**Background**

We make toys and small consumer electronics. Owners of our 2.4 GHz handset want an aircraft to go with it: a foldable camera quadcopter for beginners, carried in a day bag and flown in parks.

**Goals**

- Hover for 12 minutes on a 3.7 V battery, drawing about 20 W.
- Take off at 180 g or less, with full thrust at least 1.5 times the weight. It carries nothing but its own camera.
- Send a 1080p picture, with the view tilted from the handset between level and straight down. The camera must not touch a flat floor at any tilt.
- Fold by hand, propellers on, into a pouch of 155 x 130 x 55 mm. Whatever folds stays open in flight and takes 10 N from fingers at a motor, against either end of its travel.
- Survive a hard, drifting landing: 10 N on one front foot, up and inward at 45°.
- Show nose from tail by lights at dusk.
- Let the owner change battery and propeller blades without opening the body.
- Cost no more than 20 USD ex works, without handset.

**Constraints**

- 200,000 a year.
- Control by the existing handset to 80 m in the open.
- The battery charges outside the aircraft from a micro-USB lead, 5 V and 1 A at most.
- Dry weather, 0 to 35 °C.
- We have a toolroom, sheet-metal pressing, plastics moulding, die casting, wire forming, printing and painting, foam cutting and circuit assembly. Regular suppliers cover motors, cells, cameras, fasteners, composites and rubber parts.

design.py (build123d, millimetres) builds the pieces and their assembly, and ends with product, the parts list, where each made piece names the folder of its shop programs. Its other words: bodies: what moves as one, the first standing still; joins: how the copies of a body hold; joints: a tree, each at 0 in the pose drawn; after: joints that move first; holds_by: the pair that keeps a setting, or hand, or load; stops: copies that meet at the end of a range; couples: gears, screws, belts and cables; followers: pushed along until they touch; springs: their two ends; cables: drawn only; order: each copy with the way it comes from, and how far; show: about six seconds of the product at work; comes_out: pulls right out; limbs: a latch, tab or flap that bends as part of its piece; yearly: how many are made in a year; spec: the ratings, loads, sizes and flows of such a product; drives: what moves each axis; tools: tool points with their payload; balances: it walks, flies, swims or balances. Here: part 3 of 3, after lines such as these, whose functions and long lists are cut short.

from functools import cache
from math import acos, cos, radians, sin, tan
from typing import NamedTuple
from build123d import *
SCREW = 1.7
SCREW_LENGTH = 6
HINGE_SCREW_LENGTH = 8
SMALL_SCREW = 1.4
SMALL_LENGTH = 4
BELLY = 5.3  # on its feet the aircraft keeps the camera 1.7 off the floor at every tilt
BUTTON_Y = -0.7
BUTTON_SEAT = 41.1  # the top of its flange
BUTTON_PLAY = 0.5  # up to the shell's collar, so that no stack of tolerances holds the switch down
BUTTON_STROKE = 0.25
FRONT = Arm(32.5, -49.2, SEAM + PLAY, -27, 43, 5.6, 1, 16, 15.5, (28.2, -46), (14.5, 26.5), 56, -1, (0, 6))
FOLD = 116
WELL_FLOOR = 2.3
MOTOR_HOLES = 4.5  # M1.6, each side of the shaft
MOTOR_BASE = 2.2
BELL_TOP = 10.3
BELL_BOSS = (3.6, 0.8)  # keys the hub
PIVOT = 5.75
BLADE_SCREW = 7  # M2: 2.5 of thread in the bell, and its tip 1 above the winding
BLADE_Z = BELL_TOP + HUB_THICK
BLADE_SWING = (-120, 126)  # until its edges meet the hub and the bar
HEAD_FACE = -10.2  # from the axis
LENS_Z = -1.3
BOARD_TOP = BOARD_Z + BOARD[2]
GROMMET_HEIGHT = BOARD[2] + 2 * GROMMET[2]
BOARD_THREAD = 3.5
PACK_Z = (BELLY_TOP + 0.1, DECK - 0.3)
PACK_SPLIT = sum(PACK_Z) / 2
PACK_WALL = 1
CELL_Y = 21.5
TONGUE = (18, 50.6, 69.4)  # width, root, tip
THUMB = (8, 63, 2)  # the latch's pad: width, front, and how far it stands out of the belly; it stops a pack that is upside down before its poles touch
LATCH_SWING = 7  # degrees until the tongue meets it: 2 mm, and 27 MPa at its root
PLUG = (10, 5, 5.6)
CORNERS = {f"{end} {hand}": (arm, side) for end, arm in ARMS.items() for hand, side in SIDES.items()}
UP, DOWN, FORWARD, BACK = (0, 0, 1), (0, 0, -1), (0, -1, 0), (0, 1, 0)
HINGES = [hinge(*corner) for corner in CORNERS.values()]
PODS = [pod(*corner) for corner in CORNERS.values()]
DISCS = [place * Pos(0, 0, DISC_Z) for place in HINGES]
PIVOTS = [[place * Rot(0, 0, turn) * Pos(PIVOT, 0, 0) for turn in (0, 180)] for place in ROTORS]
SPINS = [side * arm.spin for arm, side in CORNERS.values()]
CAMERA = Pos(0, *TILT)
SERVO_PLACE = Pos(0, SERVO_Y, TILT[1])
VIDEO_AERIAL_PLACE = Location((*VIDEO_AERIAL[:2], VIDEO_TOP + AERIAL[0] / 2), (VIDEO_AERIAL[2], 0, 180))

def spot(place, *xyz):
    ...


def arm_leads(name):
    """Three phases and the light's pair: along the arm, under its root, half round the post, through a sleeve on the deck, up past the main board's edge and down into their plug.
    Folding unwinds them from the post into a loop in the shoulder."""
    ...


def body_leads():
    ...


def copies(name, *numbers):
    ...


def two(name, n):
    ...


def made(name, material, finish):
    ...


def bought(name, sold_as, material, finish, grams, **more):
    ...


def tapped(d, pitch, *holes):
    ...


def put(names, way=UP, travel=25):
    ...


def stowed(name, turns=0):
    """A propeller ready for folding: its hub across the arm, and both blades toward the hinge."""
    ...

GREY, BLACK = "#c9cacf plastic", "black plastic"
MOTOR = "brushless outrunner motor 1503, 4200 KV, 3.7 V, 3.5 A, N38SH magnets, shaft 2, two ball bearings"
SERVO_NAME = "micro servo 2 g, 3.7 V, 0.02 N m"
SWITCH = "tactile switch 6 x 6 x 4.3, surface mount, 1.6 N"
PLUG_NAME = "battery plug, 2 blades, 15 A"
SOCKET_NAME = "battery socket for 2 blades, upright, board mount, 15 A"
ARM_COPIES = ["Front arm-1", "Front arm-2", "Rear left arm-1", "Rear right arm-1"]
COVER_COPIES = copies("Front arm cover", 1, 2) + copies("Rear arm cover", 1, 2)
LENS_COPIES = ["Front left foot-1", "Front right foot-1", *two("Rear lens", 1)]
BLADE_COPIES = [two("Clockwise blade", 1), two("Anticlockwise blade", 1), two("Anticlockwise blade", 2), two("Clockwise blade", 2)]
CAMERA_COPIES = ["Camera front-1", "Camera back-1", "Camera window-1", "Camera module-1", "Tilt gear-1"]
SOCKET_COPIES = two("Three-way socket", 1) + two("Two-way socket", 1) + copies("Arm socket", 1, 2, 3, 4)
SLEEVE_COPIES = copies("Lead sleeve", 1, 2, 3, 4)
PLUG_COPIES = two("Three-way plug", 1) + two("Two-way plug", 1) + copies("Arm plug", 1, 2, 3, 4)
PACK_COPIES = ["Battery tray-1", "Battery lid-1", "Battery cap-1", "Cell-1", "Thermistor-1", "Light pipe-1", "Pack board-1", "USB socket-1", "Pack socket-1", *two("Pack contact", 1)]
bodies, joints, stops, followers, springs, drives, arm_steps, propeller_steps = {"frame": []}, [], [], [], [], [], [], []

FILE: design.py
for n, (name, (arm, side)) in enumerate(CORNERS.items(), 1):
    link, detent, wall = ARM_COPIES[n - 1], f"Hinge disc-{n}", "Top shell-1" if arm is FRONT else "Hull-1"
    cover_screws = copies("Small screw", 2 * n - 1, 2 * n, 8 + n)
    still = [f"Motor base-{n}", f"Motor stator-{n}", f"Motor winding-{n}", *two("Bearing outer ring", n)]
    turning = [f"Motor bell-{n}", f"Motor magnet ring-{n}", f"Motor shaft-{n}", f"Motor clip-{n}", *two("Bearing inner ring", n)]
    bodies[f"{name} arm"] = [link, COVER_COPIES[n - 1], LENS_COPIES[n - 1], f"Pod board-{n}", *still, *two("Motor screw", n), *cover_screws]
    bodies[f"{name} rotor"] = [*turning, f"Hub-{n}", f"Hub bar-{n}", *two("Blade screw", n)]
    bodies[f"{name} disc"] = [detent]
    joints += [
        {"name": f"{name} fold", "type": "hinge", "on": "frame", "moves": f"{name} arm", "at": HINGES[n - 1].position, "axis": (0, 0, side * arm.fold), "range": [0, FOLD],
         "holds_by": [detent, "Top shell-1"], "after": stowed(name)},
        {"name": f"{name} detent", "type": "slide", "on": f"{name} arm", "moves": f"{name} disc", "at": DISCS[n - 1].position, "axis": DOWN, "range": [-0.15, 0.5]},
        {"name": f"{name} rotor", "type": "hinge", "on": f"{name} arm", "moves": f"{name} rotor", "at": PODS[n - 1].position, "axis": (0, 0, SPINS[n - 1])},
    ]
    for k, (pivot, copy, swung) in enumerate(zip(PIVOTS[n - 1], BLADE_COPIES[n - 1], arm.swung), 1):  # spin holds the blades out
        blade, ends = f"{name} blade {k}", [end - arm.spin * swung for end in BLADE_SWING]
        bodies[blade] = [copy]
        joints.append({"name": blade, "type": "hinge", "on": f"{name} rotor", "moves": blade, "at": spot(pivot, 0, 0, BLADE_Z + 1), "axis": (0, 0, SPINS[n - 1]), "range": ends, "holds_by": "load"})
        stops += [{"joint": blade, "at": end, "between": [copy, f"{stop}-{n}"]} for end, stop in zip(ends, ("Hub", "Hub bar"))]
    stops += [{"joint": f"{name} fold", "at": at, "between": [link, wall]} for at in (0, FOLD)]
    followers.append({"joint": f"{name} detent", "between": [detent, "Top shell-1"], "toward": -1})
    springs.append({"copy": f"Hinge spring-{n}", "from": [f"{name} arm", spot(HINGES[n - 1], 0, 0, WELL_FLOOR)], "to": [f"{name} disc", DISCS[n - 1].position]})
    # 2.3 mN m an ampere, less 0.2 A of friction: 2.1 A and 7,600 rpm in hover, 2.4 A steadily, 3.3 A and 9,600 rpm at most
    drives.append({"joint": f"{name} rotor", "by": [f"Motor stator-{n}", f"Motor magnet ring-{n}"], "rated": 0.005, "peak": 0.007, "speed": 57600})
    arm_steps += [
        {"group": f"{name} cover", "steps": [{"put": [COVER_COPIES[n - 1]]}, put(LENS_COPIES[n - 1], UP, 30), put(f"Pod board-{n}")]},
        {"group": f"{name} arm", "steps": [{"put": [link]}, put(still + turning), put(two("Motor screw", n), DOWN), put(f"@{name} cover", DOWN), put(cover_screws, DOWN),
                                           put(f"Hinge spring-{n}"), put(detent)]},
        put(f"@{name} arm"),
    ]
    propeller_steps += [put(f"Hub-{n}"), put(BLADE_COPIES[n - 1]), put(f"Hub bar-{n}"), put(two("Blade screw", n))]


def each(joint, value):
    return {f"{name} {joint}": value for name in CORNERS}


product = {
    "name": "Folding camera quadcopter",
    "yearly": 200000,
    "balances": True,
    "pieces": dict([
        *(made(name, "ABS", GREY) for name in ("Hull", "Top shell", "Belly cover", "Nose band", "Power button", "Front arm", "Rear left arm", "Rear right arm", "Front arm cover", "Rear arm cover")),
        *(made(name, "ABS", BLACK) for name in ("Camera bracket", "Camera front", "Camera back", "Battery tray", "Battery lid", "Battery cap")),
        *(made(name, "PA6-GF30", BLACK) for name in ("Hub", "Hub bar", "Clockwise blade", "Anticlockwise blade")),
        *(made(name, "acetal (POM)", "white plastic") for name in ("Hinge disc", "Tilt gear")),
        *(made(name, "FR4", "green") for name in ("Main board", "Nose strip", "Spine strip", "Pod board", "Pack board")),
        made("Nose guide", "PC", "#f0301e plastic"),
        made("Spine guide", "PC", "#f56a14 plastic"),
        *(made(name, "PC", "#f79a80 plastic") for name in ("Front left foot", "Front right foot", "Rear lens")),
        made("Hinge spring", "stainless steel 304", "stainless steel"),
        *(made(name, "foam", "dark grey foam") for name in ("Barometer ring", "Barometer pad")),
        bought("Motor base", MOTOR, "aluminium 6061-T6", "black anodised", 0.55, threads=tapped(1.6, 0.35, *(((0, y, 0), (0, y, MOTOR_BASE)) for y in (-MOTOR_HOLES, MOTOR_HOLES)))),
        bought("Motor stator", MOTOR, "electrical steel M270-35A", "steel", 1.65),
        bought("Motor winding", MOTOR, "copper", "copper", 1.3),
        bought("Motor magnet ring", MOTOR, "steel and NdFeB", "steel", 1.7),
        bought("Motor bell", MOTOR, "aluminium 6061-T6", "gold", 1, threads=tapped(2, 0.4, *(((x, 0, BELL_TOP + BELL_BOSS[1]), (x, 0, 8.3)) for x in (-PIVOT, PIVOT)))),
        bought("Motor shaft", MOTOR, "stainless steel 420", "stainless steel", 0.28),
        bought("Motor clip", MOTOR, "spring steel", "blackened steel", 0.02),
        bought("Bearing outer ring", MOTOR, "bearing steel 100Cr6", "steel", 0.13),
        bought("Bearing inner ring", MOTOR, "bearing steel 100Cr6", "steel", 0.07),
        bought("Servo case", SERVO_NAME, "acetal (POM)", BLACK, 1.9),
        bought("Servo output", SERVO_NAME, "acetal (POM)", "white plastic", 0.1),
        bought("Camera module", "camera module 1080p, 8.5 x 8.5, on a flex cable", "plastic and glass", BLACK, 0.6),
        bought("Camera window", "camera window 12 x 8 x 0.6, smoked, self-adhesive", "acrylic", "#2a2a2e plastic", 0.06),
        bought("Video board", "2.4 GHz video transmitter board, 3.7 V 1 W", "FR4", "#1c4f9c plastic", 1.8),
        bought("Aerial", "2.4 GHz wire aerial, 29 mm", "copper wire, pvc", "white plastic", 0.05),
        bought("Switch body", SWITCH, "PA6", BLACK, 0.25),
        bought("Switch plunger", SWITCH, "acetal (POM)", "grey plastic", 0.025),
        bought("Three-way socket", "JST SH header BM03B-SRSS-TB, 1 A", "PA6", "white plastic", 0.06),
        bought("Two-way socket", "JST SH header BM02B-SRSS-TB, 1 A", "PA6", "white plastic", 0.05),
        bought("Three-way plug", "JST SH housing SHR-03V-S with crimped contacts, 1 A", "PBT-GF30", "white plastic", 0.05),
        bought("Two-way plug", "JST SH housing SHR-02V-S with crimped contacts, 1 A", "PBT-GF30", "white plastic", 0.04),
        bought("Arm socket", "Molex Pico-SPOX header 87437-0543, 5 ways, upright, 3.5 A", "PA6", "white plastic", 0.14),
        bought("Arm plug", "Molex Pico-SPOX housing 87439-0500 with crimped contacts, 3.5 A", "PA6", "white plastic", 0.12),
        bought("Grommet", "silicone board grommet, 3.6 mm hole, 1 mm panel, bore 2.6", "silicone", "#e8641e rubber", 0.04),
        bought("Lead sleeve", "silicone sleeve 3.2 x 2.3, 3 mm long", "silicone", "black rubber", 0.015),
        bought("Plug housing", PLUG_NAME, "PA6", BLACK, 0.3, threads=tapped(SMALL_SCREW, -0.63, ((0, 0, -PLUG[2] / 2), (0, 0, PLUG[2] / 2 - 1.5)))),
        bought("Plug blade", PLUG_NAME, "brass C260", "brass", 0.14),
        bought("Cell", "lithium polymer pouch cell 13.4 x 25 x 55, 3.7 V, 1600 mAh, 20 C", "foil pouch, lithium polymer", "silver foil", 33.5),
        bought("Thermistor", "film NTC thermistor 10k, 0.5 thick, with leads", "PET", "#c8862c plastic", 0.03),
        bought("Light pipe", "panel light pipe 2 x 5, with sunk head and collar", "PC", "clear", 0.02),
        bought("USB socket", "micro-USB B socket, upright, 6 high, through-hole", "stainless steel 304", "stainless steel", 0.3),
        bought("Pack socket", SOCKET_NAME, "PA6", BLACK, 0.2),
        bought("Pack contact", SOCKET_NAME, "phosphor bronze", "brass", 0.15),
        ("Nose lamp", {"bought": "LED 3", "finish": "white plastic"}),
        ("Case screw", {"bought": f"TAPPING {SCREW}x{SCREW_LENGTH}"}),
        ("Small screw", {"bought": f"TAPPING {SMALL_SCREW}x{SMALL_LENGTH}"}),
        ("Hinge screw", {"bought": f"TAPPING {SCREW}x{HINGE_SCREW_LENGTH}"}),
        bought("Board screw", "thread-forming shoulder screw 1.7 x 3.5, shoulder 2.6 x 2.8, wide head", "zinc steel", "zinc steel", 0.25,
               threads=[{"male": True, "d": SCREW, "pitch": -0.6, "from": (0, 0, -GROMMET_HEIGHT), "to": (0, 0, -GROMMET_HEIGHT - BOARD_THREAD)}]),
        ("Motor screw", {"bought": "ISO7045 M1.6x3"}),  # with a thread-locking patch, which the standard's name leaves out
        bought("Blade screw", f"propeller screw M2x{BLADE_SCREW}, cross-recessed pan head, with thread-locking patch", "zinc steel", "gold", 0.27,
               threads=[{"male": True, "d": 2, "pitch": 0.4, "from": (0, 0, 0), "to": (0, 0, -BLADE_SCREW)}]),
    ]),
    "bodies": {**bodies, "camera": CAMERA_COPIES, "servo": ["Servo output-1", "Tilt gear-2"], "plunger": ["Switch plunger-1"], "button": ["Power button-1"], "battery": PACK_COPIES},
    # the welds are ultrasonic, and their energy directors are drawn melted; window, cell, thermistor and the barometer's foam stick by tape, which lies on the ring only; the plugs hold by their friction locks
    "joins": [
        ["Camera front-1", "Camera back-1", "weld"], ["Camera window-1", "Camera front-1", "glue"], ["Camera module-1", "Camera front-1", "glue"],
        ["Tilt gear-1", "Camera back-1", "press"], ["Tilt gear-2", "Servo output-1", "press"],
        ["Battery lid-1", "Battery tray-1", "weld"], ["Battery cap-1", "Battery tray-1", "weld"], ["Battery cap-1", "Battery lid-1", "weld"], ["Cell-1", "Battery tray-1", "glue"],
        ["Switch body-1", "Main board-1", "solder"], ["Aerial-1", "Main board-1", "solder"], ["Aerial-2", "Video board-1", "solder"], ["Cell-1", "Pack board-1", "solder"],
        ["Barometer ring-1", "Main board-1", "glue"], ["Barometer pad-1", "Barometer ring-1", "glue"], ["Thermistor-1", "Cell-1", "glue"],
        *([copy, "Nose band-1", "glue"] for copy in two("Nose lamp", 1)),
        *([copy, "Main board-1", "solder"] for copy in SOCKET_COPIES),
        *([copy, "Pack board-1", "solder"] for copy in ["USB socket-1", *two("Pack contact", 1)]),
        *([copy, "Hull-1", "press"] for copy in SLEEVE_COPIES),
        *([f"Hinge disc-{n}", arm, "snap"] for n, arm in enumerate(ARM_COPIES, 1)),
        *([plug, socket, "press"] for plug, socket in zip(PLUG_COPIES, SOCKET_COPIES)),
    ],

    "joints": [
        *joints,
        {"name": "camera tilt", "type": "hinge", "on": "frame", "moves": "camera", "at": CAMERA.position, "axis": (1, 0, 0), "range": [0, 90]},
        {"name": "servo", "type": "hinge", "on": "frame", "moves": "servo", "at": SERVO_PLACE.position, "axis": (1, 0, 0)},
        {"name": "button", "type": "slide", "on": "frame", "moves": "plunger", "at": (0, BUTTON_Y, BOARD_TOP + 3), "axis": DOWN, "range": [0, BUTTON_STROKE], "holds_by": ["Switch plunger-1", "Switch body-1"]},
        {"name": "button play", "type": "slide", "on": "plunger", "moves": "button", "at": (0, BUTTON_Y, BUTTON_SEAT), "axis": UP, "range": [0, BUTTON_PLAY]},
        {"name": "battery", "type": "slide", "on": "frame", "moves": "battery", "at": (0, CELL_Y, PACK_SPLIT), "axis": BACK, "range": [0, 85], "comes_out": True,
         "after": {"latch": 6}, "holds_by": ["latch", "Belly cover-1"]},
    ],
    "limbs": [{"name": "latch", "of": "Battery tray-1", "box": [(-TONGUE[0] / 2 - 0.4, TONGUE[1], BELLY - THUMB[2] - 0.1), (TONGUE[0] / 2 + 0.4, TONGUE[2] + 0.4, PACK_Z[0] + PACK_WALL + 0.1)],
               "at": (0, TONGUE[1], PACK_Z[0] + PACK_WALL / 2), "axis": (1, 0, 0), "range": [0, LATCH_SWING]}],
    "stops": [
        *stops,
        {"joint": "button play", "at": 0, "between": ["Power button-1", "Switch plunger-1"]},
        {"joint": "button play", "at": BUTTON_PLAY, "between": ["Power button-1", "Top shell-1"]},
        {"joint": "button", "at": BUTTON_STROKE, "between": ["Switch plunger-1", "Switch body-1"]},
        {"joint": "battery", "at": 0, "between": ["Battery lid-1", "Hull-1"]},
        {"joint": "latch", "at": LATCH_SWING, "between": ["latch", "Battery lid-1"]},
    ],
    "couples": [{"follows": "servo", "drive": "camera tilt", "ratio": -1, "between": ["Tilt gear-2", "Tilt gear-1"]}],
    "followers": followers,
    "springs": springs,
    "drives": [*drives, {"joint": "camera tilt", "by": ["Servo case-1", "Servo output-1"], "rated": 0.007, "peak": 0.018, "speed": 60}],
    "tools": [{"on": "Camera front-1", "at": spot(CAMERA, 0, HEAD_FACE, LENS_Z), "payload_kg": 0}],
    # Rails
    #   VBAT, 3.7 V, 6.5 A in hover and 14 A at most: cell, tabs, the pack board's protection (20 A at the least), its socket, battery plug, two 18 AWG leads, main board.
    #   5 V, 0.1 A: the boost converter on the main board, for the four motor controllers and their gate drive; it holds however far the cell sags.
    #   3.0 V, 0.05 A: a regulator behind that converter, for flight processor, inertial sensor, barometer and radio.
    #   VBUS, 5 V, 0.8 A: the pack's micro-USB socket and the switching charger on the pack board, with a lamp and a thermistor on the cell, for charging outside the aircraft.
    # Loads and inputs
    #   Each motor: its own three-phase bridge on VBAT, by three 28 AWG leads and its arm's five-way plug. Its controller reads the back-EMF, holds the current in the bridge's shunt to 3.3 A,
    #   and switches a stalled motor off; there is no encoder or brake.
    #   Pod lights: one low-side switch, and two 32 AWG leads in each arm's plug. Nose and spine strips: a second switch, and a two-way plug each. The nose strip feeds both lamps.
    #   Servo, 0.15 A, and video board, 0.3 A: VBAT through a high-side switch, ground and one signal, by a three-way plug each. The camera module hangs on the video board's flex.
    #   Power button: an input of the flight processor, which stops all four bridges on a long press, an impact or the handset's stop command. Pulling the battery breaks VBAT.
    #   Cell voltage: VBAT through a divider, an input of the flight processor, which lands the aircraft by itself at 3.3 V under load.
    "cables": [*(wire for name in CORNERS for wire in arm_leads(name)), *body_leads()],
    "order": [
        {"put": ["Hull-1"]},
        {"group": "head", "steps": [{"put": ["Camera front-1"]}, put("Camera window-1", FORWARD), put("Camera module-1", BACK), put("Camera back-1", BACK), put("Tilt gear-1", (1, 0, 0))]},
        {"group": "servo", "steps": [{"put": ["Servo case-1", "Servo output-1"]}, put("Tilt gear-2", (1, 0, 0))]},
        {"group": "tilt drive", "steps": [{"put": ["@head"]}, put("@servo", BACK)]},
        {"group": "gimbal", "steps": [{"put": ["Camera bracket-1"]}, put("@tilt drive")]},
        put("@gimbal", DOWN), put(copies("Case screw", 9, 10), DOWN),
        {"group": "video", "steps": [{"put": ["Video board-1"]}, put("Aerial-2")]},
        put("@video", VIDEO_AERIAL_PLACE.z_axis.direction, 30), put(copies("Small screw", 17, 18)),
        *arm_steps, put(SLEEVE_COPIES),
        {"group": "flight board", "steps": [{"put": ["Main board-1"]}, put(["Switch body-1", "Switch plunger-1"]), put(SOCKET_COPIES), put(["Barometer ring-1", "Aerial-1"]), put("Barometer pad-1"),
                                            put(copies("Grommet", 1, 2, 3, 4))]},
        # the battery plug hangs under the board on two leads that were soldered on the bench, and comes down with it
        put(["Plug housing-1", *two("Plug blade", 1)]), put("@flight board", UP, 35), put(copies("Board screw", 1, 2, 3, 4)), put("Small screw-19", DOWN),
        # leads are drawn only: all come with their plugs on, and the two-way plugs go in with the canopy held just above
        put(PLUG_COPIES),
        {"group": "band", "steps": [{"put": ["Nose band-1"]}, put(two("Nose lamp", 1), BACK)]},
        # the two strips shut guides, button and band in, so the canopy can be turned over
        {"group": "canopy", "steps": [{"put": ["Top shell-1"]}, put(["Nose guide-1", "Spine guide-1", "Power button-1"], DOWN), put("@band", DOWN),
                                      put(["Nose strip-1", "Spine strip-1"], DOWN), put(copies("Small screw", 13, 14, 15, 16), DOWN)]},
        put("@canopy", UP, 35), put(copies("Hinge screw", 1, 2, 3, 4) + copies("Case screw", 1, 2, 3, 4), DOWN),
        put("Belly cover-1", DOWN), put(copies("Case screw", 5, 6, 7, 8), DOWN),
        *propeller_steps,
        {"group": "pack board", "steps": [{"put": ["Pack board-1"]}, put("USB socket-1", FORWARD), put(["Pack socket-1", *two("Pack contact", 1)], FORWARD), put("Cell-1", BACK), put("Thermistor-1")]},
        {"group": "pack", "steps": [{"put": ["Battery tray-1"]}, put("@pack board"), put("Light pipe-1"), put("Battery lid-1"), put("Battery cap-1", BACK)]},
        put("@pack", BACK, 90),
    ],
    "show": [
        {"light": True, "move": {"button": BUTTON_STROKE}, "seconds": 0.3},
        {"move": {"button": 0, **each("rotor", 1440), "camera tilt": 90}, "seconds": 1.5, "steady": True},
        {"move": {**each("rotor", 2880), "camera tilt": 0}, "seconds": 1.5, "steady": True},
        {"move": {joint: value for name in CORNERS for joint, value in stowed(name, 8).items()}, "seconds": 0.6},
        {"move": each("fold", FOLD), "seconds": 1},
        {"move": each("fold", 0), "seconds": 1},
        {"move": {**each("rotor", 2880), **each("blade 1", 0), **each("blade 2", 0)}, "seconds": 0.5},
    ],
    "spec": {
        "grams": 170,
        "volts": 3.7, "watts": 24, "run_hours": 0.2,
        "loads": [
            *({"on": f"Hub bar-{n}", "newtons": 0.67, "way": UP} for n in range(1, 5)),  # full thrust, 1.6 times the weight in all
            *({"joint": joint, "newtons": 10} for joint in each("fold", 0)),  # fingers on a pod, against the stops
            {"on": "Front left foot-1", "newtons": 10, "way": (-1, 0, 1)},  # a hard landing, drifting sideways
        ],
    },
}
